Hand-over after the visit to a firm that rents out advertising robots to shopping centres, hotels and trade fairs.

They want a mobile advertising robot with a transparent display: an upright 55-inch transparent OLED touch screen that drives set routes by itself among the public. It has to speak, listen and see who stands before the picture. They will take 200 a year.

The robots travel by van and goods lift, so 130 kg at most, and no more than 900 mm long, 650 mm wide and 2.0 m high. It must turn round in a 1.2 m aisle. Top speed is 1 m/s, with a stop within 0.5 m on the level. Floors are hard and indoors, with ramps of 1 in 12, on which it must also stand without power. It must notice people, and feet and steps ahead of it. Stop buttons are needed at the side and the rear. One person must be able to push it clear with a flat battery.

People lean on pictures. A sideways push of 120 N at 1.5 m must neither tip it nor break the screen.

It has to run 3.8 hours at a draw of 250 W. They own docks for 38.4 V packs, which give 43.2 V and 5 A. The dock's two level contacts stand 110 and 136 mm above the floor and need faces of 86 x 14 mm. It sends a left and a right infrared beam at about 206 mm. Where there is no dock, a cord with a 5.5 x 2.5 mm plug is used.

Their own technician repairs between hires, so the battery and the base's electronics must come out without touching the screen.

The aim is 6,500 euros to build, screen included. We are a sheet-metal fabricator with a small machine shop. No single tool may cost over 3,000 euros, and two fitters do the final assembly.

---

**A tall picture on a narrow foot**

The panel is 707 mm wide and its glass 710. Set across the way of travel it breaks the 650 mm limit before any body is drawn, so the screen stands edge-on to travel and the picture looks sideways at the people it passes. That makes a push on the picture a push across the narrow side, which is the load case that shapes the base.

Turning room decides where the drive goes. With driven wheels near one end of a 900 mm body, the far end sweeps a circle of about 1.6 m. With both driven wheels at mid-length, a body of 770 x 572 with 80 mm corners turns inside 0.90 m. I take that, with a castor near each corner. The castors stand 225 mm from the middle, as far out as their wheels can swivel inside the skirt. They are bought plate castors of 75 mm, rated 90 kg. Two alone could carry the whole robot.

**Six wheels on a ramp**

Six wheels on a rigid frame fail at a ramp. I design for 5 degrees, a little over 1 in 12. With castors 285 mm ahead and 258 astern, the drive wheels must drop 285 x 0.087 x 258 / 543 = 12 mm at its foot. Sprung castors would let the screen sway, so the castors are rigid and the drive wheels are sprung.

Each wheel hangs on a long milled rocker whose pivot lies 175 mm behind the axle and 50 above the floor. A level strut pushes the rocker's top forward with 340 N, 115 mm above the pivot. That gives 340 x 115 / 175 = 223 N on the tyre, and 255 N with the motor's weight. The low pivot turns only 50 / 175 = 0.29 of the tyre's pull into lost wheel load. A rubber sleeve in a 28 mm hole stops the rocker after 16 mm each way at the wheel.

The wheel sits 62 mm outboard of the rocker, so the pivot's two bronze bushes carry a couple. At full compression the tyre bears about 375 N, and the more heavily loaded bush sees about 11 N/mm², which bronze takes at this slow swing.

For the drive I compare a geared motor beside the wheel with a hub motor. The geared motor wants the width that battery and rockers need, so I buy hub motors with a 140 mm tyre. At the full 130 kg, 5 degrees asks 130 x 9.81 x 0.087 x 0.07 / 2 = 3.9 N m of each wheel, plus about 0.7 for rolling. The motor gives 5 continuously and 15 at peak, and 1 m/s is only 136 rpm. At the ramp's foot the tyre load falls to about 180 N, so the tyre needs a friction of about 0.4.

A spring-applied brake of 6 N m on each motor holds the robot when current is gone. One lever under the left skirt lifts both brakes through cables and latches, so one person can push the robot away.

**Frame and skin without moulds**

The frame is a 5 mm steel bottom plate, eight uprights of 30 mm square tube and a screwed top plate. Channels of 6 mm steel bridge the castor wells. The rear two also carry the suspensions, on dowels in holes that one jig drills after welding, so that weld distortion does not set the wheels' direction.

At 200 a year and 3,000 euros a tool, an injection-moulded body is out. The shell is one strip of 1.5 mm steel, laser-cut, rolled at four corners and welded shut. Band and neck are made the same way. Only the front recess has a shape that sheet steel cannot take cheaply. It is vacuum formed in ABS in a single hollow tool, and as plastic it lets the aerials work behind it. Rockers and suspension blocks are milled aluminium, pins are turned, and the dock block is printed in nylon because it holds many small seats and needs no tool.

**Holding the glass**

A frame round the glass would spoil the see-through picture. Instead the panel is bonded between two 4 mm tempered sheets, which run down through the deck's seam into a clamp of two steel angles with silicone pads and five sleeved screws. If the clamp took the whole 120 N push, the glass just above it would see 120 x 1,116 mm over 2 x 710 x 4² / 6 mm³, which is 35 N/mm². Tempered glass takes 120 (EN 12150). Even at the clamp's row of 14 mm holes, some 40 doubled at their edges stays below that. Sheets of 6 mm would add 10 kg, most of it high up.

One folded steel column of 60 x 62 mm at the rear hides the panel's driver edge and holds camera and microphones. The source boards sit on an aluminium rail that is taped to the glass, so boards and films stay with the screen. Seven screws draw the column onto the glass through that rail, and a pull on the column then bypasses the films.

**Seeing, stopping and power**

A lidar hangs in the front recess at leg height, with 260 degrees of free view, and two depth cameras look up and outward beside it. Neither sees the floor close to the nose, so three small range sensors under it stop forward travel for a foot or a drop, through the motor driver and without the computer. Nothing else would notice a drop astern, so two more under the tail, one for each castor's path and set to drops alone, stop reverse travel through the driver's second limit input.

Both stop buttons have two channels. One makes the driver brake. The other cuts a contactor after 0.8 s. Braking is limited to 7 N m a wheel, or 200 N in all. At about 122 kg that stops the robot from 1 m/s in 0.31 m.

The battery is 38.4 V and 25 Ah, or 960 Wh. It lies at 148 mm, above the 140 mm tyres, so that it slides out sideways through a door. Motor leads run in a slack bow that takes the wheel's travel. The leads of lidar and depth cameras run in clips under the top plate, and everything for the display passes up through two grommets.

**Building it and getting back in**

The frame is welded and coated, then takes suspensions, castors, battery tray and shelves. The finished shell drops over it and is screwed from below. Top plate and display tray follow, then the screen, then the column from astern. The column is screwed to the rail before its foot is bolted down, so that it settles where the glass stands. Deck halves, fairing, battery and door close the robot.

The door reaches battery, fuses, contactor and computer. The motor driver drops out below on its own hatch, for which the robot has to be raised. A stand that lifts it by the bottom plate and holds it upright must go with it. The deck halves are held by magnets and lift off the display's boards.

**What holds and what does not**

- Display, sound, microphones and camera: met, with a 55-inch touch panel, two 10 W speakers, six microphones and a camera 1,473 mm up that faces as the picture does.
- Size: met, 786 x 578 x 1,775 mm over the stop buttons and door screws. The feet named below must fold in to 650 mm.
- Mass: met. The pieces add up to about 122 kg, below 130. A stronger battery brings them to about 124.3, so the feet must stay under 5.5 kg in all.
- Turning in 1.2 m: met, 0.90 m. With feet 420 mm out, and as far forward as the castors, it is 2 x √(0.420² + 0.285²) = 1.02 m.
- Speed and ramps: met on torque, 4.6 N m a wheel against 5, and 15 at peak. Grip on wet tile is to be tested.
- Stop within 0.5 m on the level: met, 0.31 m. Down a 5 degree ramp it takes about 0.64 m, beyond the floor sensors' 0.45 m, and 0.73 m at the full 130 kg, so routes slow down there, to 0.6 m/s: 0.73 x 0.6² = 0.26 m. On the level the full mass takes 0.33 m. A reach of 0.35 m would leave only 0.02 m for the sensors' delay, so they are set to look 0.45 m ahead, which leaves 0.12 m. That delay, and whether they tell a drop so far off, are to be tested; if either fails, 1 m/s cannot be kept.
- Standing on a ramp without power: met, 6 N m against 3.9. The tyres' grip, a friction of 56 / 239 = 0.23, is to be tested wet.
- Pushing clear: met on the level by the release lever, which leaves 2 x 0.7 / 0.07 = 20 N to push. A ramp adds 111 N, and whether one person masters that is to be tested.
- Push of 120 N: met for tipping on the level. How far the screen's free front edge bends, and whether the panel bears it, is to be tested. With the castors turned inward and the centre of mass at an estimated 420 mm, it tips at about 146 N. Turned across a 1 in 12 ramp it is 146 - 1,197 x 0.083 x 0.42 / 1.5 = 118 N, missed until it has its feet. The near castors lift at about 90 N, and the robot then leans some 2 degrees onto its suspension stops.
- Running time: met only when new, 960 / 250 = 3.84 h, and missed once the pack ages: worn to 80% it gives 3.07 h. A 31 Ah pack, up to 2.3 kg heavier, must replace it: worn to 80% it gives 31 x 38.4 x 0.8 / 250 = 3.81 h. A longer case would meet the rising tyres, so it needs cells a quarter denser, and whether such a pack fits the present case is to be checked.
- Docks and cord: met in sizes and voltage, with faces of 86 x 14 mm at 110 and 136 mm, a 5.5 x 2.5 mm socket and 43.2 V. Homing on the beams is to be tested.
- People, feet and steps ahead: sensors fitted, detection to be tested. That holds for drops astern too, and there is no bumper, so routes keep away from stairs. Whether people need one has to be worked out before release.
- Stop buttons: fitted at the right side and the rear, but missed in height. At 205 and 238 mm they lie below the 600 of ISO 13850, so they must move up, and a place on the column has to be worked out.
- Service without touching the screen: met for battery and contactor. Missed for the motor driver until it has its lifting stand: how that grips the bottom plate, how high it lifts and how it holds so tall a robot upright have to be worked out. Power board, converter and computer have screws up to 400 mm behind the door, some of them under a shelf, so their removal is to be tested.
- Tool limit and cost: not costed. A skin of sheet steel, one formed plastic piece and bought wheels serve both, but quotes must show it before release.
- Two fitters, 200 a year: not shown. That leaves about a working day a robot, and the assembly has yet to be timed.

A push of a fifth of the robot's weight, 239 N at 1.5 m, is missed: it would tip the robot. Fixed feet within 650 mm would hold at most (1,197 x 0.310 - 250 x 0.115) / 1.5 = 228 N, for the centre of mass leans 15 mm toward them and the drive wheel on that side still pushes up. So feet must stand out some 420 mm from the middle, 12 mm off the floor for ramps, and fold in to 650 mm for van and goods lift: with the castors turned outward the robot leans 30 mm before they bear, and they hold (1,197 x 0.390 - 250 x 0.210) / 1.5 = 276 N. Their hinges, locks and mounts, beside castor wells, door and release lever, have to be worked out. Their clearance where a ramp is met askew, and whether people trip over them, are to be tested.

**A tall screen that can still topple**

The feet, the lifting stand, the raised stop buttons and the 31 Ah pack are not yet in the model that follows. All of them hold up its release.

design.py (build123d, millimetres) builds the pieces and their assembly, and ends with product, the parts list, where each made piece names the folder of its shop programs. Its other words: bodies: what moves as one, the first standing still; joins: how the copies of a body hold; joints: a tree, each at 0 in the pose drawn; holds_by: the pair that keeps a setting, or hand, or load; stops: copies that meet at the end of a range; loops: pins that close a linkage; rolls: how it runs on the floor; springs: their two ends; cables: drawn only; order: each copy with the way it comes from, and how far; show: about six seconds of the product at work; along: threaded on before the wire is fixed; yearly: how many are made in a year; spec: the ratings, loads, sizes and flows of such a product; drives: what moves each axis. Part 1 of 4:

FILE: design.py
"""Mobile advertising robot with a 55-inch transparent OLED screen. +x is forward, the screen faces -y, the origin lies on the floor between the drive wheels."""
from functools import cache
from math import asin, atan, cos, degrees, hypot, radians, sin, tan

from build123d import *


# Body
LENGTH, WIDTH, HEIGHT, CORNER = 770, 572, 1775, 80
SHEET = 1.5
EDGE_BREAK = 0.3  # large sheets that a hand can meet pass a belt deburrer as flat blanks, before they are bent, welded and coated; small pieces are tumbled
SHELL_Z, LIP_Z, PLATEAU_Z, ROOF_Z, GROOVE_Z, BAND_Z, DECK_Z = 60, 100, 150, 214, 298, 321, 390
GROOVE_DEPTH, LEDGE_W, NECK_GAP = 8, 11, 1.5
WINDOW_X = (86, 78.5)  # the shell's edge behind the fairing, at the lip and at the roof
DECK_T, DECK_SEAM, DECK_PLAY, DECK_GAP = 2, 0.8, 1, 4.5  # play: round the column; gap: beside the glass
DECK_FRAME_W, DECK_FRAME_INSET, DECK_FRAME_Y = 12, 2, 70  # locates each deck half in the band
FINGER_NOTCH, FINGER_NOTCH_Y = (40, 8), 45  # in the band's rear edge, under each deck half
LIGHT_X, LIGHT_Y, LIGHT_T, LIGHT_H = 262, 145, 5, 21
LED_H, LED_SHORT = 10, 8
GRILLE_X, GRILLE_Z, GRILLE_HOLE, GRILLE_STEP = 230, 354, 2.5, 5
LUG_T, LUG_W, LUG_H, LUG_FOOT, LUG_HOLE = 2, 30, 18, 26, 17
LUG_SIDE_X, LUG_FRONT_Y, LUG_REAR_Y, LUG_CLEAR = (-172, 150), 170, 110, 6.6
DOOR_X, DOOR_Z, DOOR_R, DOOR_SEAM = (-290, 70), (81, 291), 6, 0.6  # flush service door on the left side
DOORWAY, DOOR_FRAME = (-276, 56, 89, 287), (-303, 76, 72, 296)  # x and z limits
DOOR_SCREWS, DOOR_HOLE = [(x, z) for x in (-283, 63) for z in (110, 186, 266)], 4  # wide enough to set the seam

# Front recess
FAIRING_Z, FAIRING_INSET, FAIRING_T, DRAFT, SLOPE = 97, 0.2, 2.2, 2, 31
FORM_Z, FAIRING_PLAY, SILL_W, SILL_Z = 80, 0.8, 8, FAIRING_Z - 0.4  # the fairing slides out forward, over a sill and with that play under the roof
APEX_SLOT, APEX_SLOT_Z, APEX_SLOT_X = 48, 163, (272, 300)  # lets it pass the lidar
STAY_L, STAY_Z, STAY_R = 265, 164, 3  # each arm of the stay behind the fairing's wall
STAY_SCREWS, STAY_SCREW_Z, FAIRING_HOLE = (75, 200), 196, 5  # along the wall from its apex, close under the roof
BLEND_R = 4  # hollow edges of the formed sheet
RECESS_X, KNEE, KNEE_R, V_APEX_X = 92, (142, 253), 20, 305
NOSE_X, NOSE_LEAN, NOTCH_Y, NOTCH_YAW, NOTCH_RISE = 372, 8, 180, -30, 25
EYE_YAW, EYE_RISE, EYE_ALONG, EYE_DOWN, EYE_WINDOW = 14, 30, 80, 19, (80, 22)
EYE_SIZE, EYE_SET, EYE_SCREWS = (90, 25, 25), 5, 45  # depth camera, 2.8 clear of the fairing's wall
ROOF_EDGE = [(78, 262), (128, 236), (280, 0)]
LIDAR_X, LIDAR_D, LIDAR_Z = 350, 44, 166  # the recess leaves 260 of its 270 degrees free
LIDAR_BODY, LIDAR_BODY_Z, LIDAR_SCREWS = (46, 56, 36), 218, (34, 44)
LIDAR_PLAY, LIDAR_PLUG = 2, (20, 16)  # body and plug drop through the roof
HANGER_W, HANGER_X, HANGER_SCREWS = 60, (268, 311, 374), [(285, -18), (285, 18)]
EYE_SHELF_X, EYE_TAB_W, EYE_POSTS = 255, 66, [(272, -95), (272, 95), (305, 0)]
FLOOR_EYE, FLOOR_EYE_DIP, FLOOR_EYE_SCREWS = (28, 24, 18), 20, 36  # floor sensor under nose and tail
FLOOR_EYE_AT, FLOOR_EYE_TURN = ((360, 0), (356, 125)), 20  # one in the middle, and one turned outward at each side
TAIL_EYE_AT = (-358, 165)  # one at each side under the tail, turned outward as far

# Buttons and rear fittings
SIDE_STOP, DISH_D, DISH_FLOOR_D, DISH_DEPTH = (-209, 205), 64, 42, 10.5
DISH_FLANGE_D, DISH_R = 86, 2.5
STOP_HOLE, STOP_CAP_D, SWITCH_HOLE, SOCKET_HOLE = 22, 28, 19, 11  # IEC 60947-5-1 panel hole 22.3; anti-vandal switch 19
REAR_STOP, POWER_SWITCH, CHARGE_SOCKET = (-185, 238), (-135, 235), (125, 145)
IR_Z, IR_WINDOW = 206, (62, 52)
PROBE_Z, PROBE_D = 166, 18
CONTACT_Z, CONTACT = (136, 110), (86, 14, 12)
SONAR_Z, SONAR_Y, SONAR_D = 86, 15, 16
DOCK_BLOCK, DOCK_BLOCK_Z, DOCK_STUDS = (112, 166, 9.5), 75, [(y, z) for y in (-48, 48) for z in (84, 230)]
COLLAR_W, COLLAR_H, CONTACT_SEAT, CONTACT_SCREW_Y, IR_OPENING = 2, 2.5, 2, 25, (54, 40)
CONTACT_HOLE_DEPTH, BUSHING_D, WASHER = 10, 6, (9, 4.3, 0.8)  # a brass bushing keeps the plastic out of each screwed terminal
DOCK_BOARD, DOCK_BOARD_HOLES, DOCK_BOARD_PLUG, PCB_T = (76, 46), (66, 36), (0, -16), 1.6
IR_DIVIDER, IR_RECEIVER_AT = (2.5, 21), (4.5, 9)  # a rib shades each receiver from the other side's beam

# Frame
BOTTOM_T, TOP_T, UPRIGHT_CAP_T, BOTTOM_Z, BOTTOM_INSET, TOP_INSET = 5, 5, 8, 65, 3, 28
FLOOR_Z, TOP_Z, TRAY_Z = BOTTOM_Z + BOTTOM_T, BAND_Z - TOP_T, BAND_Z + SHEET
TUBE, TUBE_WALL, TUBE_R = 30, 2, 3
UPRIGHT_L, MID_UPRIGHT = TOP_Z - UPRIGHT_CAP_T - FLOOR_Z, (-128, 100)  # the middle pair takes the wheels' load
UPRIGHTS = [(x, s * y) for x, y in ((-342, 218), MID_UPRIGHT, (105, 185), (190, 85)) for s in (1, -1)]
WHEEL_WELL = [(-76, 76, 179, 244), (-62, 52, 100, 190), (-196, 0, 120, 177)]  # x and y limits round wheel, brake and rocker
HATCHWAY, HATCH, HATCH_T = (-321, -186, -80, 80), (-329, -178, -98, 98), 4  # x and y limits; the motor driver drops out on this hatch
HATCH_SCREWS = [(x, s * 89) for x in (-300, -253, -206) for s in (1, -1)]
DRIVER_HOLE, PLUG_HOLE = 18, 16  # in the bottom plate, for a screwdriver and for a socket
WELD_NUT, WELD_NUT_COLLAR, WELD_NUT_HOLE = (14, 5.6), (10.4, 0.9), 10.5  # DIN 929 M8
TOP_WINDOWS = [(-265, -152, 88, 228), (-132, 82, 138, 228), (-100, 82, 88, 170), (128, 258, 108, 225), (275, 335, 92, 205)]  # x and y limits

# Wheels and suspension
WHEEL_D, TREAD, TRACK, RIM_D = 140, 50, 420, 112
AXLE_Z, AXLE_D, AXLE_FLATS = WHEEL_D / 2, 16, 14  # hub motor shaft 16 with two flats
MOTOR_BEARING, MOTOR_BEARING_Z, AIR_GAP_D, MAGNET_D = (17, 35, 10), (-24, 12), 94, 101  # 6003-2RS
BRAKE_D, BRAKE_DISC_D, BRAKE_Z, BRAKE_LEVER, BRAKE_LEVER_TURN = 88, 70, (-47, -32, -28.5, -26.5), (30, 10, 4), 25  # z: magnet with armature, disc, counter plate
BRAKE_CABLE_R, BRAKE_STOP = 68, (36, 22, 3)  # the release cable's radius; its stop's inner radius, reach and thickness
RELEASE_AT, RELEASE, RELEASE_SCREWS, RELEASE_PIVOT = (113, 240), (36, 70, 14), 46, 22  # one lever under the left skirt lifts both brakes
RELEASE_LEVER, RELEASE_SWING, RELEASE_CABLES, SHEATH_Y = (100, 16, 5), 80, 14, (80, 20)
HUB_SCREWS = ((48, 6, -3), (23, 3, 0.4))  # in the motor's cover and its cap: radius, count, seat over the wheel's face
CASTOR_X, CASTOR_Y = (285, -258), 225  # as far out as their wheels can swivel inside the skirt
CASTORS = [(x, s * CASTOR_Y) for x in CASTOR_X for s in (1, -1)]
CASTOR_D, CASTOR_W, CASTOR_FORK_W, CASTOR_AXLE_L = 75, 32, 45, 59
CASTOR_H, CASTOR_TRAIL, CASTOR_PLATE, CASTOR_HOLES = 100, 25, (92, 64, 3), (73, 45)  # 3-inch plate castor
CASTOR_WELL, CASTOR_WELL_R, BRIDGE_T, BRIDGE_R = 110, 30, 6, 8  # each castor hangs through a well, under a bridge
BRIDGE_OUT, REAR_BRIDGE_IN = 35, 125  # from the swivel; the rear bridge runs inward under the suspension
# A long rocker on a low pivot turns only 0.29 of the tyre's pull or drag into wheel load
SUSPENSION_Y, PIVOT, STOP_PIN, STRUT_FRONT, STRUT_REAR = 148, (-175, 50), (-133, 98), (-135, 165), (-295, 165)  # x and z
ROCKER_W, ROCKER_R, CLAMP_GAP, FORK_W, FORK_Z = 28, 8, 0.3, 16.4, 151
ROCKER_FOOT_Z = AXLE_Z - AXLE_FLATS / 2 + CLAMP_GAP
AXLE_CLAMP, AXLE_SCREW_X, AXLE_SCREW_DEPTH, AXLE_SEAT_W = (52, 12), 17, 22, 16.1
ROCKER_OUTLINE = [(-45, ROCKER_FOOT_Z), (AXLE_CLAMP[0] / 2, ROCKER_FOOT_Z), (AXLE_CLAMP[0] / 2, 92), (-95, 104), (-117, 125), (-122, 179), (-148, 179), (-162, 112),
                  (-190, 64), (-190, 35), (-160, 35)]
BLOCK, BLOCK_X, BLOCK_Z, BLOCK_SCREW_DEPTH = (130, 32, 34), CASTOR_X[1], CASTOR_H + BRIDGE_T, 20  # stands on the rear bridge
BLOCK_SCREW_X, DOWEL_X = [BLOCK_X + s * 38 for s in (-1, 1)], [BLOCK_X + s * 26 for s in (-1, 1)]
BLOCK_DOWEL, BLOCK_DOWEL_DEPTH, BLOCK_DOWEL_PRESS = (6, 16), 10.5, 0.02  # two are pressed into each rear bridge and set its wheel square to the frame
BLOCK_SLOT = (8, BLOCK_DOWEL[0] + 0.03)  # the front dowel locates the block; the rear one clocks it in this slot
CHEEK_T, CHEEK_SCREWS = 5, [(BLOCK_X + s * 54, 120) for s in (-1, 1)]
DOWEL, DOWEL_PRESS, DOWELS = (8, 40), 0.03, [(x, 130) for x in DOWEL_X]  # they line up both cheeks and take their shear
DOWEL_SLOT = (10, DOWEL[0] + 0.03)  # the front dowel locates a cheek; the rear one clocks it in this slot, which takes up the scatter of their distance
CHEEK_OUTLINE = [(-326, 108), (-191, 108), (-191, 34), (-159, 34), (-114, 88), (-114, 116), (-170, 141), (-279, 141), (-279, 181), (-311, 181), (-326, 141)]
CHEEK_SPAN = BLOCK[1] + 2 * CHEEK_T
PIVOT_D, PIN_D, PIN_PLAY = 12, 8, 0.06
BUSH_D, BUSH_L, BUSH_FLANGE, BUSH_PRESS = 16, 12, (22, 1.9), 0.04
BUFFER_D, STOP_HOLE_D = 16, 28  # 16 mm each way at the wheel; the foot or crest of a 5 degree ramp asks 12
CLIPS = {PIVOT_D: (9, 18.5, 1.1), PIN_D: (6, 12, 0.7)}  # DIN 6799: groove, outside, thickness
PIN_HEAD, PIN_END, PIN_FLOAT = (5, 3), 3, 1
SPRING_D, SPRING_WIRE, SPRING_COILS, SPRING_FITTED, SPRING_FREE = 36, 4.5, 9, 100, 123  # 15 N/mm, 340 N as fitted
SEAT_D, SEAT_T, GUIDE_D, CUP_SPIGOT = 40, 5, 24, 7
ROD_D, ROD_PLAY, ROD_EYE_D, ROD_EYE, ROD_L = 12, 0.1, 16, (12, 26), 94  # eye: ahead of and behind its pin
SLEEVE_EYE_D, SLEEVE_TAIL, SLEEVE_GUIDE, SLEEVE_BORE, VENT_D = 31.6, 14, 65, 72, 2.5
STRUT_L = STRUT_FRONT[0] - STRUT_REAR[0]
SLEEVE_SEAT = STRUT_L - ROD_EYE[1] - SEAT_T - SPRING_FITTED  # from the rear pin to the spring
ROCKER_SWING = round(degrees(2 * asin((STOP_HOLE_D - BUFFER_D) / 4 / hypot(STOP_PIN[0] - PIVOT[0], STOP_PIN[1] - PIVOT[1]))), 1)

# Battery and base electronics
BATTERY, BATTERY_X, BATTERY_Z, BATTERY_PLAY = (150, 300, 128), -29, 148, 0.5  # lies above the tyres, so it slides out through the door
BATTERY_HANDLE, BATTERY_SOCKETS = (100, 36, 10, 45), {"power": (-35, 90, 24, 16), "data": (0, 90, 10, 10)}  # on the end that faces the door
BATTERY_PAD, BATTERY_PAD_R, PAD_SQUEEZED = (110, 26, 6), 2, 4
BRACKET_T, HOLD_W, HOLD_LIP, HOLD_DROP, HOLD_WINDOW, BATTERY_LIP = 2, 140, 32, 24, (-56, 56, 30, 106), 14
HOLD_Y, HOLD_SCREWS = BATTERY[1] / 2 + BATTERY_PLAY, [(-60, -15), (-35, -15)]  # x and z on the tray's left end, where a driver passes behind the tyre
HOLD_NOTCH = (-25, HOLD_W, -2 * HOLD_DROP, -6)  # x and z limits; lets the left clamp out over the tyre
STAND_W, STAND_LEG_X, STAND_FOOT, STAND_HOLES = 130, 70, 30, (178, 80)
SPACER_L, STANDOFF_L, STANDOFF_D = 60, 8, 4.2
SHELF_X, SHELF_L, SHELF_MARGIN, POST_PITCH, POST_Y = -245, 200, (9, 12), 176, (-110, -2, 110)  # the upper shelf leaves the fuses open
SHELF_Z = [FLOOR_Z + SPACER_L, FLOOR_Z + 2 * SPACER_L + BRACKET_T]
POWER_BOARD, POWER_BOARD_AT, POWER_BOARD_HOLES = (150, 124), (SHELF_X, 56), (138, 112)
POWER_PLUGS = {"battery": (55, 32), "driver": (-26, 50), "contactor": (8, 50), "display": (-62, 20), "logic": (-62, 4), "dock": (47, -34), "socket": (63, -33), "switch": (-20, -34),
               "release": (-7, -34), "rear stop": (8, -34), "side stop": (24, -34), "coil": (-13, -22), "permit": (18, 0), "status": (22, -42)}
CONTACTOR, CONTACTOR_AT, CONTACTOR_SCREWS, CONTACTOR_POLES = (36, 38, 42), (-135, 236), 48, 16  # just inside the door

# Cased units: middle, underside, case, screw pattern, sockets. The computer's stand on its lid (x, y); the others look out of the front (1) or rear (-1) end (end, y), where plugs have room
NAV = "Navigation computer"
COMPUTER_ROWS = {58: ("status", "bus", "caller", "left aerial", "left eye", "lidar", "right eye", "right aerial", "power"),
                 -58: ("battery", "left lights", "media", "dock", "probe", "gyroscope", "sonar", "right lights")}
CASES = {"Motor driver": ((-270, 0), BOTTOM_Z, (97, 130, 26), (70, 144), {"left": (1, 52), "power": (1, 30), "permit": (1, 14), "tail": (1, -3), "bus": (1, -20), "limit": (1, -36), "right": (1, -52)}),
         "Logic converter": ((SHELF_X, -56), SHELF_Z[0] + BRACKET_T, (110, 60, 26), (86, 74), {"in": (1, 22), "media": (1, 4), "computer": (1, -16)}),
         NAV: ((SHELF_X, -56), SHELF_Z[1] + BRACKET_T, (140, 100, 38), (110, 114),
               {name: (x, 44 - 11 * k) for x, row in COMPUTER_ROWS.items() for k, name in enumerate(row)}),
         "Display converter": ((25, -150), BAND_Z + STANDOFF_L, (150, 84, 24), (130, 98), {"in": (-1, -18), "out": (-1, -6), "amplifier": (1, -8)})}
CASE_FOOT, SOCKET = 2, (10, 10, 5)
GYROSCOPE, GYROSCOPE_AT = (24, 32, 12), (-331, -62)
RECEIVER, RECEIVER_AT = (60, 40, 16), (CASTOR_X[0], 234)  # like the aerials, on a front bridge behind the plastic fairing, which lets radio through
AERIAL, AERIAL_AT = (60, 14, 8), (CASTOR_X[0], 199)
MOTOR_PLUG, MOTOR_PLUG_Z = (30, 14, 12), FLOOR_Z + 13
CLIP_W, CLIP_BORE, CLIP_RISE, WIDE_CLIP, WIDE_CLIP_WINDOW = 14, 8, 7.5, (46, 13), (40, 9)
NECK_CLIP_X, WIDE_CLIP_X, WEB_CLIP_Y, WEB_CLIP_Z, RAIL_CLIP_X, RAIL_CLIP_Z = 90, (-60, 80), 32, (700, 1000, 1300), -331, (740, 1040, 1340)
FLOOR_CLIP_X, FLOOR_CLIP_Y, SHEATH_CLIP_X = (0, 100), 73, 25

# Bought boards in the tray: middle, outline, sockets
BOARDS = {"Media board": ((0, 140), (146, 100), {"power": (-62, -30), "network": (-62, -12), "audio": (-62, 6), "video": (-62, 24), "touch": (-30, 40), "camera": (-30, -40), "microphones": (-10, -40)}),
          "Timing board": ((-200, 120), (120, 70), {"power": (48, 0), "video": (30, 24), "lower": (-40, -24), "upper": (-20, -24), "fan": (48, -16)}),
          "Touch controller": ((-200, 195), (80, 44), {"usb": (24, 0), "sensor": (-24, 0)}),
          "Amplifier": ((170, -160), (76, 54), {"in": (22, 12), "power": (-24, 2), "front": (20, -10), "rear": (-20, -14)})}
BOARD_Z, BOARD_MARGIN = BAND_Z + STANDOFF_L, 4
SPEAKER, SPEAKER_EARS, SPEAKER_Y = (70, 34, 50), 84, -WIDTH / 2 + SHEET + 0.5
FAN, FAN_AT, FAN_HOLES = (80, 15), (-205, -145), 71.5  # 80 mm fan pattern
GROMMETS, GROMMET_D = [(-100, 160), (-100, -160)], 32
VENTS_AT, VENT = (190, 170), (70, 6, 12, 6)  # slot length, width, pitch, count
DECK_POSTS = [(x, s * y) for s in (1, -1) for x, y in ((-280, 78), (0, 78), (280, 78), (-280, 230), (280, 230))]
MAGNET_SIZE = (16, DECK_Z - DECK_T - TRAY_Z - SPACER_L)

# Screen and column
GLASS_X, GLASS_TOP, GLASS_T, PANEL_T = (-330, 380), 1772, 4, 1.5
PANEL_X, PANEL_Z = (-335, 372), (543, 1767)
PAD_T, SETTING_H, SETTING_W = 1, 8, 10
EDGE_STRIP_T, EDGING_W = 1.5, 6  # foam as it is cut: the column squeezes its strip by a third, the deck its edging by a quarter
GLASS_Z, STACK = TRAY_Z + SETTING_H, PANEL_T / 2 + GLASS_T
ANGLE_T, ANGLE_X, ANGLE_L, ANGLE_TOP, ANGLE_Y, ANGLE_SCREW_Y = 4, 35, 670, 384, 58, 42
CLAMP_Z, CLAMP_PITCH, GLASS_HOLE, GLASS_SLEEVE = 360, 145, 14, (11.7, 6.5, 11)
CLAMP_X = [ANGLE_X + k * CLAMP_PITCH for k in range(-2, 3)]
COLUMN_X, COLUMN_DEPTH, COLUMN_T, CAP_T = (-374, -314), 62, 2.5, 2
COLUMN_Y = (-STACK - PAD_T - COLUMN_T, -STACK - PAD_T - COLUMN_T + COLUMN_DEPTH)
RETURN_W, COVER_Z, COVER_SCREW_X, COVER_SCREW_Z = 22, 385, -360, [420 + 220 * k for k in range(7)]
FOOT_T, FOOT_X, FOOT_Y, FOOT_SCREWS = 6, (-380, -304), (-52, 100), [(x, y) for x in (-342, -319) for y in (-34, 82)]
FOOT_NOTCH = (GLASS_X[0] - 3, FOOT_X[1], -STACK - PAD_T, STACK + 3)  # lets the foot come down astride the glass
COLUMN_Z = TRAY_Z + FOOT_T
LENS_X, LENS_Z, LENS_D, MIC_D, MIC_Z = -351, 1473, 20, 5, [1427 - 35 * k for k in range(6)]
CAMERA_BOARD, MIC_STRIP = (20, 40, 6), (14, MIC_Z[0] - MIC_Z[-1] + 20, 4)  # both stay 6 or more from the panel's edge
FILM_W, FILM_T, FILM_PITCH, FILM_LOOP_X = 40, 0.3, 151, -363  # each film reaches its board in a loop with 10 to spare
FILM_Z = [626 + FILM_PITCH * k for k in range(8)]
SOURCE_BOARD, SOURCE_Y, SOURCE_Z, SOURCE_SOCKET, SOURCE_SOCKET_Y = (3, 32, 590), 28, (853, 1457), (5, 8, 30), 32
# A rail that is taped to the glass carries the source boards. Its screws draw the column onto the glass, so that a pull on the column goes into the glass, past the films
TAPE_W, TAPE_T, RAIL_T, RAIL_X, RAIL_LEG_Y, COVER_LIP = 15, 1.5, 2, -353, 44, 10
RAIL_Z, RAIL_TOP = 400, GLASS_TOP - 3  # the column's foot passes under it, over the band
RAIL_Y = STACK + TAPE_T + RAIL_T  # its back
RAIL_STUD, RAIL_HOLE, RAIL_SCREW_X = (8, 2 * STACK + PAD_T + TAPE_T), 5.5, -344  # the rail seats on the studs' ends, which sets the squeeze
RAIL_SCREW_Z = [FILM_Z[0] + FILM_W + FILM_PITCH * k for k in (-1, 0, 1, 2, 3, 6, 7)]  # between the films, clear of microphones and camera
CAP_NOTCH_X = GLASS_X[0] - 5  # no steel lies over the glass; a foam pad shuts the notch

# Threads: pitch, clearance hole, hole for a clinch nut
PITCH = {3: 0.5, 4: 0.7, 5: 0.8, 6: 1, 8: 1.25}
CLEAR = {3: 3.4, 4: 4.5, 5: 5.5, 6: 6.6, 8: 9}
CLINCH_D = {3: 4.2, 4: 5.4, 5: 6.4}
UP, DOWN = (Align.CENTER, Align.CENTER, Align.MIN), (Align.CENTER, Align.CENTER, Align.MAX)
INNER_REAR_X = -LENGTH / 2 + SHEET


def grid(middle, pitch):
    """The four corners of a hole pattern."""
    return [(middle[0] + a * pitch[0] / 2, middle[1] + b * pitch[1] / 2) for a in (1, -1) for b in (1, -1)]


def facing(yaw, rise):
    """The direction that is turned by yaw from +x toward +y and lifted by rise."""
    return Vector(cos(radians(rise)) * cos(radians(yaw)), cos(radians(rise)) * sin(radians(yaw)), sin(radians(rise)))


def plan(inset):
    """The body's outline from above, moved in by inset."""
    with BuildSketch(mode=Mode.PRIVATE) as outline:
        RectangleRounded(LENGTH - 2 * inset, WIDTH - 2 * inset, CORNER - inset)
    return outline.sketch


def patch(x0, x1, y0, y1, radius=0):
    """A rectangle between limits."""
    with BuildSketch(mode=Mode.PRIVATE) as outline:
        with Locations(((x0 + x1) / 2, (y0 + y1) / 2)):
            RectangleRounded(abs(x1 - x0), abs(y1 - y0), radius) if radius else Rectangle(abs(x1 - x0), abs(y1 - y0))
    return outline.sketch


def folded(points, t, radius):
    """The section of sheet t thick along a middle line, with that inside radius at each bend."""
    line = [Vector(p) for p in points]
    ways = [(b - a).normalized() for a, b in zip(line, line[1:])]
    normals = [Vector(-w.Y, w.X) for w in ways]
    mitres = [normals[0], *((a + b) / (1 + a.dot(b)) for a, b in zip(normals, normals[1:])), normals[-1]]
    left, right = ([p + m * side * t / 2 for p, m in zip(line, mitres)] for side in (1, -1))
    with BuildSketch(mode=Mode.PRIVATE) as section:
        Polygon(*right, *left[::-1], align=None)
        for k, (a, b) in enumerate(zip(ways, ways[1:]), 1):
            inner, outer = (left, right) if a.cross(b).Z > 0 else (right, left)
            fillet(section.vertices().sort_by_distance(inner[k])[0], radius)
            fillet(section.vertices().sort_by_distance(outer[k])[0], radius + t)
    return section.sketch


def hoop(inset, t):
    """A band t wide along the body's outline."""
    with BuildSketch(mode=Mode.PRIVATE) as band:
        add(plan(inset))
        add(plan(inset + t), mode=Mode.SUBTRACT)
    return band.sketch


def circles(places, d):
    with BuildSketch(mode=Mode.PRIVATE) as holes:
        with Locations(*places):
            Circle(d / 2)
    return holes.sketch


def cut_edges(part, t, least=12):
    """Where both faces of a sheet t thick meet its outline and its openings; holes under least across are filled by screws and fittings."""
    normals = {}
    for face in part.faces():
        for edge in face.edges():
            normals.setdefault(edge, []).append(face.normal_at(edge @ 0.5))
    square = [edge for edge, sides in normals.items() if sides[0].dot(sides[-1]) < 0.5]
    return [edge for edge in square if abs(edge.length - t) > 0.01 and not (edge.is_closed and 2 * edge.radius < least - 0.01)]


def camera_face(side=1):
    """The face round the left (1) or right (-1) depth camera's window, from the window's middle."""
    normal, along = facing(side * EYE_YAW, EYE_RISE), facing(side * EYE_YAW + 90, 0)
    top = Vector(NOSE_X, 0, PLATEAU_Z) + along * side * EYE_ALONG
    return Plane(top - normal.cross(along) * EYE_DOWN, along, normal)


def recess_wall(side=1):
    """The seen face of the left (1) or right (-1) wall behind the lidar, from its apex on the forming tool; its y points up."""
    yaw = side * degrees(atan((V_APEX_X - KNEE[0]) / KNEE[1]))
    return Plane((V_APEX_X, 0, FORM_Z), facing(yaw + 90, 0), facing(yaw, DRAFT))


def pair(place, pitch):
    """Two holes, each half the pitch along y from a place."""
    return [tuple((place * Pos(0, s * pitch / 2)).position)[:2] for s in (1, -1)]


# Where things are fixed
REAR_WALL = Plane((INNER_REAR_X, 0, 0), (0, 1, 0), (1, 0, 0))  # inside of the rear wall: its x is y, its y is z
LUGS = [*(Pos(x, s * (WIDTH / 2 - SHEET) - SHEET * (s > 0 and x < DOOR_X[1]), FLOOR_Z) * Rot(0, 0, -90 * s) for x in LUG_SIDE_X for s in (1, -1)),  # the first sits on the door frame
        *(Pos(LENGTH / 2 - SHEET, s * LUG_FRONT_Y, FLOOR_Z) * Rot(0, 0, 180) for s in (1, -1)),
        *(Pos(INNER_REAR_X, s * LUG_REAR_Y, FLOOR_Z) for s in (1, -1))]
LUG_SCREWS = [tuple((lug * Pos(LUG_HOLE, 0)).position)[:2] for lug in LUGS]
CASTOR_SCREWS = [p for castor in CASTORS for p in grid(castor, CASTOR_HOLES)]
BLOCK_SCREWS = [(x, s * SUSPENSION_Y) for s in (1, -1) for x in BLOCK_SCREW_X]
BLOCK_DOWELS = [(x, s * SUSPENSION_Y) for s in (1, -1) for x in DOWEL_X]
STAND_SCREWS = grid((BATTERY_X, 0), STAND_HOLES)
LOWER_POSTS = [(SHELF_X + s * POST_PITCH / 2, y) for y in POST_Y for s in (1, -1)]
UPPER_POSTS = LOWER_POSTS[:4]
CASE_SCREWS = {name: grid(case[0], case[3]) for name, case in CASES.items()}
POWER_BOARD_SCREWS = grid(POWER_BOARD_AT, POWER_BOARD_HOLES)
ANGLE_SCREWS = [(x, s * ANGLE_SCREW_Y) for x in CLAMP_X for s in (1, -1)]
SPEAKER_SCREWS = [(s * GRILLE_X + e * SPEAKER_EARS / 2, SPEAKER_Y + SPEAKER[1] - 8) for s in (1, -1) for e in (1, -1)]
BOARD_SCREWS = [p for at, size, _ in BOARDS.values() for p in grid(at, [v - 2 * BOARD_MARGIN for v in size])]
TRAY_STANDOFFS = BOARD_SCREWS + SPEAKER_SCREWS + CASE_SCREWS["Display converter"]
FAN_SCREWS = grid(FAN_AT, (FAN_HOLES, FAN_HOLES))
FAIRING_SCREWS = [recess_wall(s).location * Pos(s * run, STAY_SCREW_Z - FORM_Z) for s in (1, -1) for run in STAY_SCREWS]
FLOOR_EYES = [*(Pos(FLOOR_EYE_AT[abs(s)][0], s * FLOOR_EYE_AT[abs(s)][1], BOTTOM_Z) * Rot(0, 0, s * FLOOR_EYE_TURN) for s in (0, 1, -1)),
              *(Pos(TAIL_EYE_AT[0], s * TAIL_EYE_AT[1], BOTTOM_Z) * Rot(0, 0, 180 - s * FLOOR_EYE_TURN) for s in (1, -1))]
UNDER_SCREWS = [*(p for eye in FLOOR_EYES for p in pair(eye, FLOOR_EYE_SCREWS)), *pair(Pos(*RELEASE_AT) * Rot(0, 0, 90), RELEASE_SCREWS)]
CONTACTOR_HOLES = pair(Pos(*CONTACTOR_AT), CONTACTOR_SCREWS)
BOTTOM_TAPS = {5: STAND_SCREWS + LOWER_POSTS + EYE_POSTS + HATCH_SCREWS, 4: UNDER_SCREWS + CONTACTOR_HOLES}
TOP_TAPS = {5: ANGLE_SCREWS + DECK_POSTS, 4: HANGER_SCREWS}
CORNERS = [Pos(0, 0, (GROOVE_Z + BAND_Z - 1) / 2) * turn for turn in (Rot(), Rot(180, 0, 0), Rot(0, 180, 0), Rot(0, 0, 180))]


# Frame
def make_bottom_plate(deburred=True):
    with BuildPart() as plate:
        with BuildSketch():
            add(plan(BOTTOM_INSET))
            for x0, x1, y0, y1 in WHEEL_WELL:
                add([patch(x0, x1, s * y0, s * y1, 6) for s in (1, -1)], mode=Mode.SUBTRACT)
            for x in CASTOR_X:  # the wells are open to the edge
                add([patch(x - CASTOR_WELL / 2, x + CASTOR_WELL / 2, s * (CASTOR_Y - CASTOR_WELL / 2), s * WIDTH, CASTOR_WELL_R) for s in (1, -1)], mode=Mode.SUBTRACT)
            add([patch(*HATCHWAY, 3), circles(LUG_SCREWS, LUG_CLEAR), circles(BLOCK_SCREWS, DRIVER_HOLE)], mode=Mode.SUBTRACT)
            add(circles([RELEASE_AT, *(tuple(eye.position)[:2] for eye in FLOOR_EYES)], PLUG_HOLE), mode=Mode.SUBTRACT)
            add([circles(places, d) for d, places in BOTTOM_TAPS.items()], mode=Mode.SUBTRACT)
        extrude(amount=BOTTOM_T)
        if deburred:
            chamfer(cut_edges(plate.part, BOTTOM_T), EDGE_BREAK)
    return plate.part


def make_driver_hatch():
    with BuildPart() as hatch:
        with BuildSketch():
            add(patch(*HATCH, 6))
            add([circles(HATCH_SCREWS, CLEAR[5]), circles(CASE_SCREWS["Motor driver"], 4)], mode=Mode.SUBTRACT)
        extrude(amount=HATCH_T)
    return hatch.part


def castor_bridge(inward, *holes):
    """A channel over a left castor's well, about the swivel, with a leg ahead and astern; holes: pairs of places and a diameter."""
    leg_x, top_z = (CASTOR_WELL + BRIDGE_T) / 2, CASTOR_H + BRIDGE_T / 2
    with BuildPart() as bridge:
        with BuildSketch(Plane.XZ.offset(-BRIDGE_OUT)):
            add(folded([(-leg_x, FLOOR_Z), (-leg_x, top_z), (leg_x, top_z), (leg_x, FLOOR_Z)], BRIDGE_T, BRIDGE_R))
        extrude(amount=BRIDGE_OUT + inward)
        with BuildSketch(Plane.XY.offset(CASTOR_H)):
            add([circles(places, d) for places, d in ((grid((0, 0), CASTOR_HOLES), 6), *holes)])
        extrude(amount=BRIDGE_T, mode=Mode.SUBTRACT)
    return bridge.part


def make_front_bridge():
    return castor_bridge(BRIDGE_OUT)


def under_block(places):
    """Those x under the suspension block, from the rear castor's swivel."""
    return [(x - BLOCK_X, SUSPENSION_Y - CASTOR_Y) for x in places]


def make_rear_bridge():
    return castor_bridge(REAR_BRIDGE_IN, (under_block(BLOCK_SCREW_X), CLEAR[8]), (under_block(DOWEL_X), BLOCK_DOWEL[0] - BLOCK_DOWEL_PRESS))


def make_upright():
    with BuildPart() as upright:
        with BuildSketch():
            RectangleRounded(TUBE, TUBE, TUBE_R)
            RectangleRounded(TUBE - 2 * TUBE_WALL, TUBE - 2 * TUBE_WALL, TUBE_R - TUBE_WALL, mode=Mode.SUBTRACT)
        extrude(amount=UPRIGHT_L)
    return upright.part


def make_upright_cap():
    with BuildPart() as cap:
        with BuildSketch():
            RectangleRounded(TUBE, TUBE, TUBE_R)
            Circle(8 / 2, mode=Mode.SUBTRACT)
        extrude(amount=UPRIGHT_CAP_T)
    return cap.part


def make_top_plate():
    with BuildPart() as plate:
        with BuildSketch():
            add(plan(TOP_INSET))
            add([patch(x0, x1, s * y0, s * y1, 12) for x0, x1, y0, y1 in TOP_WINDOWS for s in (1, -1)], mode=Mode.SUBTRACT)
            add([circles(UPRIGHTS, CLEAR[8]), circles(FOOT_SCREWS, WELD_NUT_HOLE)], mode=Mode.SUBTRACT)
            add([circles(places, d) for d, places in TOP_TAPS.items()], mode=Mode.SUBTRACT)
        extrude(amount=TOP_T)
    return plate.part


# Suspension: block, cheeks and rocker lie about y = 0, at their x and z in the robot
def block_slot():
    with BuildSketch(mode=Mode.PRIVATE) as slot:
        with Locations((DOWEL_X[0], 0)):
            SlotOverall(*BLOCK_SLOT)
    return slot.sketch


def make_suspension_block():
    with BuildPart() as block:
        with Locations((BLOCK_X, 0, BLOCK_Z)):
            Box(*BLOCK, align=UP)
        with BuildSketch(Plane.XZ):
            add([circles(CHEEK_SCREWS, 8), circles(DOWELS, DOWEL[0] - DOWEL_PRESS)])
        extrude(amount=BLOCK[1], both=True, mode=Mode.SUBTRACT)
        with Locations(*[(x, 0, BLOCK_Z) for x in BLOCK_SCREW_X]):
            Cylinder(8 / 2, BLOCK_SCREW_DEPTH, align=UP, mode=Mode.SUBTRACT)
        with BuildSketch(Plane.XY.offset(BLOCK_Z)):
            add([block_slot(), circles([(DOWEL_X[1], 0)], BLOCK_DOWEL[0])])
        extrude(amount=BLOCK_DOWEL_DEPTH, mode=Mode.SUBTRACT)
    return block.part


def dowel_slot():
    with BuildSketch(mode=Mode.PRIVATE) as slot:
        with Locations(DOWELS[0]):
            SlotOverall(*DOWEL_SLOT)
    return slot.sketch


def make_cheek(machined=True):
    with BuildPart() as cheek:
        with BuildSketch(Plane.XZ) as outline:
            Polygon(*CHEEK_OUTLINE, align=None)
            fillet(outline.vertices(), ROCKER_R)
            add(circles(CHEEK_SCREWS, CLEAR[8]), mode=Mode.SUBTRACT)
            if machined:
                add([dowel_slot(), circles(DOWELS[1:], DOWEL[0]), circles([PIVOT, STOP_PIN], PIVOT_D), circles([STRUT_REAR], PIN_D)], mode=Mode.SUBTRACT)
        extrude(amount=CHEEK_T / 2, both=True)
    return cheek.part


def rocker_outline():
    with BuildSketch(mode=Mode.PRIVATE) as outline:
        Polygon(*ROCKER_OUTLINE, align=None)
        fillet(outline.vertices().filter_by(lambda v: v.X < 0 or v.Y > AXLE_Z), ROCKER_R)
    return outline.sketch


def make_rocker():
    with BuildPart() as rocker:
        with BuildSketch(Plane.XZ):
            add(rocker_outline())
            add(patch(-AXLE_SEAT_W / 2, AXLE_SEAT_W / 2, 0, AXLE_Z + AXLE_FLATS / 2), mode=Mode.SUBTRACT)
            add([circles([PIVOT], BUSH_D), circles([STOP_PIN], STOP_HOLE_D), circles([STRUT_FRONT], PIN_D)], mode=Mode.SUBTRACT)
        extrude(amount=ROCKER_W / 2, both=True)
        with Locations((STRUT_FRONT[0], 0, FORK_Z)):
            Box(2 * ROCKER_W, FORK_W, 2 * ROCKER_W, align=UP, mode=Mode.SUBTRACT)
        with BuildSketch(Plane.XY.offset(ROCKER_FOOT_Z)):
            add(circles([(-AXLE_SCREW_X, 0), (AXLE_SCREW_X, 0)], 6))
        extrude(amount=AXLE_SCREW_DEPTH, mode=Mode.SUBTRACT)
    return rocker.part


def make_axle_clamp():
    with BuildPart() as clamp:
        Box(AXLE_CLAMP[0], ROCKER_W, AXLE_CLAMP[1], align=DOWN)
        with Locations((-AXLE_SCREW_X, 0), (AXLE_SCREW_X, 0)):
            Hole(CLEAR[6] / 2)
    return clamp.part


def make_bush():
    with BuildPart() as bush:
        Cylinder(BUSH_FLANGE[0] / 2, BUSH_FLANGE[1], align=UP)
        Cylinder((BUSH_D + BUSH_PRESS) / 2, BUSH_L, align=DOWN)
        chamfer(bush.edges().filter_by(GeomType.CIRCLE).sort_by(Axis.Z)[0], 0.5)
        Hole(PIVOT_D / 2)
    return bush.part


def headed_pin(d, grip):
    """A pin with its head on z = 0 and a DIN 6799 groove beyond the grip."""
    groove_d, _, clip_t = CLIPS[d]
    with BuildPart() as pin:
        Cylinder((d + PIN_HEAD[0]) / 2, PIN_HEAD[1], align=UP)
        Cylinder((d - PIN_PLAY) / 2, grip + PIN_FLOAT + clip_t + PIN_END, align=DOWN)
        chamfer(pin.edges().filter_by(GeomType.CIRCLE).sort_by(Axis.Z)[0], 0.5)
        with BuildSketch(Plane.XY.offset(-grip - PIN_FLOAT)):
            Circle(d)
            Circle(groove_d / 2, mode=Mode.SUBTRACT)
        extrude(amount=-clip_t - 0.05, mode=Mode.SUBTRACT)
    return pin.part


def make_pivot_pin():
    return headed_pin(PIVOT_D, CHEEK_SPAN)


def make_cheek_pin():
    return headed_pin(PIN_D, CHEEK_SPAN)


def make_fork_pin():
    return headed_pin(PIN_D, ROCKER_W)


def tube(outside, bore, length):
    with BuildPart() as piece:
        Cylinder(outside / 2, length, align=UP)
        Hole(bore / 2)
    return piece.part


def make_buffer():
    return tube(BUFFER_D, PIVOT_D, BLOCK[1] - 1)


def make_spring():
    """The room that the coils take as fitted."""
    return tube(SPRING_D, SPRING_D - 2 * SPRING_WIRE, SPRING_FITTED)


def make_strut_sleeve():
    """Along z from its pin."""
    with BuildPart() as sleeve:
        with Locations((0, 0, SLEEVE_SEAT)):
            Cylinder(SLEEVE_EYE_D / 2, SLEEVE_SEAT + SLEEVE_TAIL, align=DOWN)
            Cylinder(SEAT_D / 2, SEAT_T, align=DOWN)
            Cylinder(GUIDE_D / 2, SLEEVE_GUIDE, align=UP)
        chamfer(sleeve.edges().filter_by(GeomType.CIRCLE).sort_by(Axis.Z)[-1], 1)
        with Locations((0, 0, SLEEVE_SEAT + SLEEVE_GUIDE)):
            Cylinder(ROD_D / 2, SLEEVE_BORE, align=DOWN, mode=Mode.SUBTRACT)
        with BuildSketch(Plane.XZ):
            add([circles([(0, 0)], PIN_D), circles([(0, SLEEVE_SEAT + VENT_D)], VENT_D)])
        extrude(amount=SEAT_D, both=True, mode=Mode.SUBTRACT)
    return sleeve.part


def make_strut_rod():
    """Along z from its pin."""
    with BuildPart() as rod:
        with Locations((0, 0, ROD_EYE[1])):
            Cylinder(ROD_EYE_D / 2, sum(ROD_EYE), align=DOWN)
            Cylinder((ROD_D - ROD_PLAY) / 2, ROD_L, align=UP)
        chamfer(rod.edges().filter_by(GeomType.CIRCLE).sort_by(Axis.Z)[-1], 1)
        Cylinder(PIN_D / 2, 2 * ROD_EYE_D, rotation=(90, 0, 0), mode=Mode.SUBTRACT)
    return rod.part


def make_spring_cup():
    with BuildPart() as cup:
        Cylinder(SEAT_D / 2, SEAT_T, align=UP)
        Cylinder(GUIDE_D / 2, SEAT_T + CUP_SPIGOT, align=UP)
        chamfer(cup.edges().filter_by(GeomType.CIRCLE).sort_by(Axis.Z)[-1], 1)
        Hole(ROD_D / 2)
    return cup.part


# Hub motor, bought whole: z points outward from the middle of the tread
def make_motor_stator():
    seat_z, end_z = SUSPENSION_Y + ROCKER_W / 2 - TRACK / 2, SUSPENSION_Y - ROCKER_W / 2 - 4 - TRACK / 2
    with BuildPart() as stator:
        with Locations((0, 0, end_z)):
            Cylinder(AXLE_D / 2, seat_z - end_z, align=UP)
            Box(AXLE_D, AXLE_FLATS, TRACK, mode=Mode.INTERSECT)
        with Locations((0, 0, seat_z)):
            Cylinder(11, MOTOR_BEARING_Z[0] - seat_z, align=UP)
            Cylinder(MOTOR_BEARING[0] / 2, MOTOR_BEARING_Z[1] + MOTOR_BEARING[2] - seat_z, align=UP)
        with BuildSketch(Plane.XY.offset(-1)):  # 27 teeth
            Circle(28)
            with PolarLocations(36, 27):
                Rectangle(18, 3.5)
            with PolarLocations(45, 27):
                Rectangle(2.6, 8)
        extrude(amount=10, both=True)
        with Locations((0, 0, -1)):
            Cylinder(11, MOTOR_BEARING_Z[1] - MOTOR_BEARING_Z[0] - MOTOR_BEARING[2])
        with Locations((0, 0, end_z)):  # potted lead exit
            Cylinder(3.5, 1, align=UP, mode=Mode.SUBTRACT)
    return stator.part


def make_motor_brake():
    """Magnet, springs, armature and counter plate, fast on the shaft, with the release arm and its cable's stop along +x."""
    stop_r, reach, stop_t = BRAKE_STOP
    with BuildPart() as brake:
        with Locations((0, 0, BRAKE_Z[0])):
            Cylinder(BRAKE_D / 2, BRAKE_Z[1] - BRAKE_Z[0], align=UP)
            with Locations((BRAKE_D / 2 - 1, 0, 2)):
                Box(*BRAKE_LEVER, align=(Align.MIN, Align.CENTER, Align.MIN))
            with Locations((stop_r, 0, 0)):
                Box(6, BRAKE_LEVER[1], reach, align=(Align.MIN, Align.CENTER, Align.MAX))
            with Locations((stop_r, 0, -reach)):
                Box(BRAKE_CABLE_R + 5 - stop_r, BRAKE_LEVER[1], stop_t, align=(Align.MIN, Align.CENTER, Align.MAX))
        with Locations((BRAKE_CABLE_R, 0)):
            Hole(1)
        Hole(11)
        with BuildSketch(Plane.XY.offset(BRAKE_Z[1])):
            with PolarLocations((BRAKE_D + BRAKE_DISC_D) / 4, 3):
                Circle(3)
        extrude(amount=BRAKE_Z[2] - BRAKE_Z[1])
        with BuildSketch(Plane.XY.offset(BRAKE_Z[2])):
            Circle(BRAKE_D / 2)
            Circle(24, mode=Mode.SUBTRACT)
        extrude(amount=BRAKE_Z[3] - BRAKE_Z[2])
    return brake.part


def make_brake_disc():
    """Turns with the drum; drawn with the brake lifted."""
    with BuildPart() as disc:
        with Locations((0, 0, BRAKE_Z[1] + 0.2)):
            Cylinder(BRAKE_DISC_D / 2, BRAKE_Z[2] - BRAKE_Z[1] - 0.4, align=UP)
            Cylinder(22, -TREAD / 2 - BRAKE_Z[1] - 0.2, align=UP)
        Hole(MOTOR_BEARING[1] / 2)
    return disc.part


def make_motor_winding():
    with BuildPart() as winding:
        with BuildSketch(Plane.XY.offset(-1)):
            Circle(43)
            Circle(30, mode=Mode.SUBTRACT)
        extrude(amount=14, both=True)
        with BuildSketch(Plane.XY.offset(-1)):
            with PolarLocations(36, 27):
                Rectangle(18, 3.5)
        extrude(amount=10, both=True, mode=Mode.SUBTRACT)
    return winding.part


def make_motor_encoder():
    with BuildPart() as encoder:
        with Locations((0, 0, -11)):
            Cylinder(27, PCB_T, align=DOWN)
        Hole(11)
    return encoder.part

def make_motor_magnets():
    with BuildPart() as magnets:
        with Locations((0, 0, -1)):
            Cylinder(MAGNET_D / 2, 22)
        Hole(AIR_GAP_D / 2)
        with PolarLocations(AIR_GAP_D / 2, 30):  # 30 poles
            Box(5, 1, TREAD, mode=Mode.SUBTRACT)
    return magnets.part


def make_motor_drum():
    with BuildPart() as drum:
        with Locations((0, 0, -TREAD / 2)):
            Cylinder(RIM_D / 2, TREAD - 6, align=UP)
        with Locations((0, 0, -TREAD / 2 + 6)):
            Cylinder(MAGNET_D / 2, TREAD, align=UP, mode=Mode.SUBTRACT)
            Cylinder(22, 5, align=UP)
        Hole(MOTOR_BEARING[1] / 2)
    return drum.part


def make_motor_cover():
    with BuildPart() as cover:
        with Locations((0, 0, TREAD / 2)):
            Cylinder(RIM_D / 2 - 2, 6, align=DOWN)
            Cylinder(22, TREAD / 2 - MOTOR_BEARING_Z[1], align=DOWN)
            Hole(MOTOR_BEARING[1] / 2)
            with PolarLocations(*HUB_SCREWS[0][:2]):
                Cylinder(3.5, 3, align=DOWN, mode=Mode.SUBTRACT)
    return cover.part


def make_motor_screw():
    with BuildPart() as head:
        Cylinder(3.4, 2.6, align=UP)
        with BuildSketch(Plane.XY.offset(2.6)):
            RegularPolygon(1.5, 6, major_radius=False)
        extrude(amount=-2, mode=Mode.SUBTRACT)
    return head.part


def make_motor_cap():
    with BuildPart() as cap:
        with Locations((0, 0, TREAD / 2)):
            Cylinder(30, 3, align=UP)
        chamfer(cap.edges().sort_by(Axis.Z)[-1], 2)
        with Locations((0, 0, TREAD / 2 + HUB_SCREWS[1][2])):
            with PolarLocations(*HUB_SCREWS[1][:2]):
                Cylinder(3.5, 3, align=UP, mode=Mode.SUBTRACT)
    return cap.part


def make_tyre():
    with BuildPart() as tyre:
        Cylinder(WHEEL_D / 2, TREAD)
        fillet(tyre.edges().filter_by(GeomType.CIRCLE), 8)
        Hole(RIM_D / 2)
    return tyre.part


def make_inner_ring():
    return tube(25.9, MOTOR_BEARING[0], MOTOR_BEARING[2])


def make_outer_ring():
    return tube(MOTOR_BEARING[1], 26, MOTOR_BEARING[2])


# Brake release, bought whole: hangs from z = 0, with its cables toward -y
def make_release_case():
    with BuildPart() as case:
        add(eared(RELEASE[1], RELEASE[0], RELEASE[2], RELEASE_SCREWS).rotate(Axis.X, 180).rotate(Axis.Z, 90))
        Box(*SOCKET, align=UP)  # of its switch
        with Locations((0, RELEASE_PIVOT, -RELEASE[2])):
            Cylinder(4.05, RELEASE[2] - 4, align=UP, mode=Mode.SUBTRACT)
    return case.part


def make_release_lever():
    """Stowed along -x from its shaft, which stands on z = 0."""
    length, width, t = RELEASE_LEVER
    with BuildPart() as lever:
        with BuildSketch():
            SlotCenterPoint((-length / 2, 0), (0, 0), width)
        extrude(amount=-t)
        Cylinder(4, RELEASE[2] - 4, align=UP)
    return lever.part


# Plate castor, bought whole: the origin lies on the floor under the swivel
def make_castor_plate():
    with BuildPart() as plate:
        with BuildSketch(Plane.XY.offset(CASTOR_H)):
            RectangleRounded(*CASTOR_PLATE[:2], 6)
            add(circles(grid((0, 0), CASTOR_HOLES), CLEAR[6]), mode=Mode.SUBTRACT)
        extrude(amount=-CASTOR_PLATE[2])
        with Locations((0, 0, CASTOR_H)):
            Cylinder(24, 12, align=DOWN)
            Cylinder(5, 17, align=DOWN)
        with Locations((0, 0, CASTOR_H - 16)):
            Cylinder(8, 2, align=DOWN)
    return plate.part


def make_castor_fork():
    axle, crown_z = (-CASTOR_TRAIL, CASTOR_D / 2), CASTOR_H - 12.05
    with BuildPart() as fork:
        with BuildSketch(Plane.XZ) as leg:
            Polygon((-22, crown_z), (axle[0] - 15, axle[1] - 15), (axle[0] + 6, axle[1] - 15), (16, crown_z - 10), (16, crown_z), align=None)
            fillet(leg.vertices().group_by(Axis.Y)[0], 8)
        extrude(amount=CASTOR_FORK_W / 2, both=True)
        with Locations((0, 0, CASTOR_H - 15.9)):
            Box(2 * CASTOR_D, CASTOR_FORK_W - 5, CASTOR_D, align=DOWN, mode=Mode.SUBTRACT)
            Cylinder(25, 3.85, align=UP)
            Hole(5.05)
        with BuildSketch(Plane.XZ):  # axle bolt
            add(circles([axle], 8))
        extrude(amount=CASTOR_AXLE_L / 2, both=True)
        for side in (1, -1):  # its spacer, and its head or nut
            with Locations(across(axle[0], side * (CASTOR_W / 2 + 0.1), axle[1], side)):
                Cylinder(6, (CASTOR_FORK_W - CASTOR_W) / 2 - 1, align=UP)
            with Locations(across(axle[0], side * CASTOR_FORK_W / 2, axle[1], side)):
                add(nut(7, 13, 5.5))
    return fork.part


def make_castor_wheel():
    with BuildPart() as wheel:
        Cylinder(CASTOR_D / 2, CASTOR_W, rotation=(90, 0, 0))
        fillet(wheel.edges().filter_by(GeomType.CIRCLE), 13)
        Cylinder(4.05, CASTOR_W, rotation=(90, 0, 0), mode=Mode.SUBTRACT)
    return wheel.part


# Battery and base electronics: the origin of tray, clamp and battery lies in the middle of the battery's underside
def make_battery_stand():
    foot_x, foot_z, top_z = STAND_LEG_X + STAND_FOOT, BRACKET_T / 2, BATTERY_Z - SHEET - FLOOR_Z - BRACKET_T / 2
    half = [(STAND_LEG_X, top_z), (STAND_LEG_X, foot_z), (foot_x, foot_z)]
    with BuildPart() as stand:
        with BuildSketch(Plane.XZ):
            add(folded([*[(-x, z) for x, z in half[::-1]], *half], BRACKET_T, BRACKET_T))
        extrude(amount=STAND_W / 2, both=True)
        with GridLocations(*STAND_HOLES, 2, 2):
            Hole(CLEAR[5] / 2)
    return stand.part


def make_battery_tray():
    """Two lips guide the battery; each end is bent down for a clamp."""
    lip_x, end_y, mid_z = BATTERY[0] / 2 + BATTERY_PLAY + 1.5 * SHEET, HOLD_Y - SHEET / 2, -SHEET / 2
    with BuildPart() as tray:
        with BuildSketch(Plane.XZ):
            add(folded([(-lip_x, BATTERY_LIP), (-lip_x, mid_z), (lip_x, mid_z), (lip_x, BATTERY_LIP)], SHEET, SHEET))
        extrude(amount=HOLD_Y - 5 * SHEET, both=True)
        with BuildSketch(Plane.YZ):
            add(folded([(-end_y, -HOLD_DROP), (-end_y, mid_z), (end_y, mid_z), (end_y, -HOLD_DROP)], SHEET, SHEET))
        extrude(amount=HOLD_W / 2, both=True)
        for side in (1, -1):
            with BuildSketch(Plane.XZ):
                add(circles([(side * x, z) for x, z in HOLD_SCREWS], CLINCH_D[5]))
            extrude(amount=-side * BATTERY[1], mode=Mode.SUBTRACT)
    return tray.part


def make_battery_clamp():
    """Closes the tray's left end and holds the battery down; handle and plugs pass through its window."""
    y, top = HOLD_Y + BRACKET_T / 2, BATTERY[2] + PAD_SQUEEZED + BRACKET_T / 2
    with BuildPart() as clamp:
        with BuildSketch(Plane.YZ):
            add(folded([(y - HOLD_LIP, top), (y, top), (y, -HOLD_DROP)], BRACKET_T, BRACKET_T))
        extrude(amount=HOLD_W / 2, both=True)
        with BuildSketch(Plane.XZ):
            add([circles(HOLD_SCREWS, CLEAR[5]), patch(*HOLD_WINDOW, 5), patch(*HOLD_NOTCH, 5)])
        extrude(amount=-BATTERY[1], mode=Mode.SUBTRACT)
    return clamp.part


def make_battery_pad():
    """At its free thickness; the clamp squeezes it by a third."""
    with BuildPart() as pad:
        with BuildSketch():
            RectangleRounded(*BATTERY_PAD[:2], BATTERY_PAD_R)
        extrude(amount=BATTERY_PAD[2])
    return pad.part


def make_battery():
    length, reach, bar, height = BATTERY_HANDLE
    with BuildPart() as battery:
        Box(*BATTERY, align=UP)
        fillet(battery.edges().filter_by(Axis.X).group_by(Axis.Z)[-1], 6)  # leads it in under the far pad
        with BuildSketch(Plane.XY.offset(height)):
            add(patch(-length / 2, length / 2, 0, BATTERY[1] / 2 + reach, bar))
            add(patch(bar - length / 2, length / 2 - bar, 0, BATTERY[1] / 2 + reach - bar, 2), mode=Mode.SUBTRACT)
        extrude(amount=bar / 2, both=True)
        for x, z, w, h in BATTERY_SOCKETS.values():  # both keyed; the power socket is an XT60
            with Locations((x, BATTERY[1] / 2, z)):
                Box(w, SOCKET[2], h, align=(Align.CENTER, Align.MIN, Align.CENTER))
    return battery.part


def shelf(posts, margin, *holes):
    """A board shelf at its x and y in the robot; holes: pairs of places and a diameter."""
    with BuildPart() as plate:
        with BuildSketch():
            add(patch(SHELF_X - SHELF_L / 2, SHELF_X + SHELF_L / 2, posts[0][1] - margin, posts[-1][1] + margin, 8))
            add([circles(places, d) for places, d in ((posts, CLEAR[5]), *holes)], mode=Mode.SUBTRACT)
        extrude(amount=BRACKET_T)
    return plate.part


def make_power_shelf():
    return shelf(LOWER_POSTS, SHELF_MARGIN[0], (POWER_BOARD_SCREWS, STANDOFF_D), (CASE_SCREWS["Logic converter"], CLINCH_D[3]))


def make_computer_shelf():
    return shelf(UPPER_POSTS, SHELF_MARGIN[1], (CASE_SCREWS[NAV], CLINCH_D[4]))


def bare_board(size, holes):
    with BuildPart() as board:
        with BuildSketch():
            Rectangle(*size)
            add(circles(grid((0, 0), holes), 3.2), mode=Mode.SUBTRACT)
        extrude(amount=PCB_T)
    return board.part


def make_power_board():
    return bare_board(POWER_BOARD, POWER_BOARD_HOLES)


def make_dock_board():
    return bare_board(DOCK_BOARD, DOCK_BOARD_HOLES)


def make_case(name, screw):
    """A finned case on a flange, with keyed sockets."""
    _, _, size, holes, sockets = CASES[name]
    with BuildPart() as case:
        with BuildSketch():
            RectangleRounded(size[0], holes[1] + 12, 3)
            add(circles(grid((0, 0), holes), CLEAR[screw]), mode=Mode.SUBTRACT)
        extrude(amount=CASE_FOOT)
        Box(*size, align=UP)
        with Locations((0, 0, size[2])):
            with GridLocations(8, 0, int(size[0] - 46) // 8, 1):
                Box(5, size[1], 7, align=DOWN, mode=Mode.SUBTRACT)
        with Locations(*[Pos(x, y, size[2]) if name == NAV else Pos(x * size[0] / 2, y, size[2] / 2) * Rot(0, 90 * x, 0) for x, y in sockets.values()]):
            Box(*SOCKET, align=UP)
    return case.part


def make_board(name):
    """A bought board with its main chip, heat sink and keyed sockets."""
    _, size, sockets = BOARDS[name]
    with BuildPart() as board:
        add(bare_board(size, [v - 2 * BOARD_MARGIN for v in size]))
        with Locations((0, 0, PCB_T)):
            Box(size[0] / 4, size[1] / 3, 9, align=UP)
            with Locations(*sockets.values()):
                Box(*SOCKET, align=UP)
        with Locations((0, 0, PCB_T + 3)):
            with GridLocations(0, 4, 1, int(size[1] / 12)):
                Box(size[0] / 4, 2, 6, align=UP, mode=Mode.SUBTRACT)
    return board.part


def eared(length, width, height, pitch):
    """A case on z = 0 with an ear for an M4 screw on each side along y."""
    with BuildPart() as case:
        with BuildSketch():
            SlotCenterToCenter(pitch, 12, rotation=90)
            add(circles(pair(Pos(), pitch), CLEAR[4]), mode=Mode.SUBTRACT)
        extrude(amount=CASE_FOOT)
        with BuildSketch():
            RectangleRounded(length, width, 3)
        extrude(amount=height)
    return case.part


def make_contactor():
    """Both poles lie under boots on top, the coil's socket beside them."""
    with BuildPart() as contactor:
        add(eared(*CONTACTOR, CONTACTOR_SCREWS))
        with Locations((0, 0, CONTACTOR[2])):
            with GridLocations(CONTACTOR_POLES, 0, 2, 1):
                Cylinder(6, 2 * SOCKET[2], align=UP)
            with Locations((0, (SOCKET[1] - CONTACTOR[1]) / 2 + 1)):
                Box(*SOCKET, align=UP)
    return contactor.part


def slab(size):
    with BuildPart() as piece:
        Box(*size, align=UP)
    return piece.part
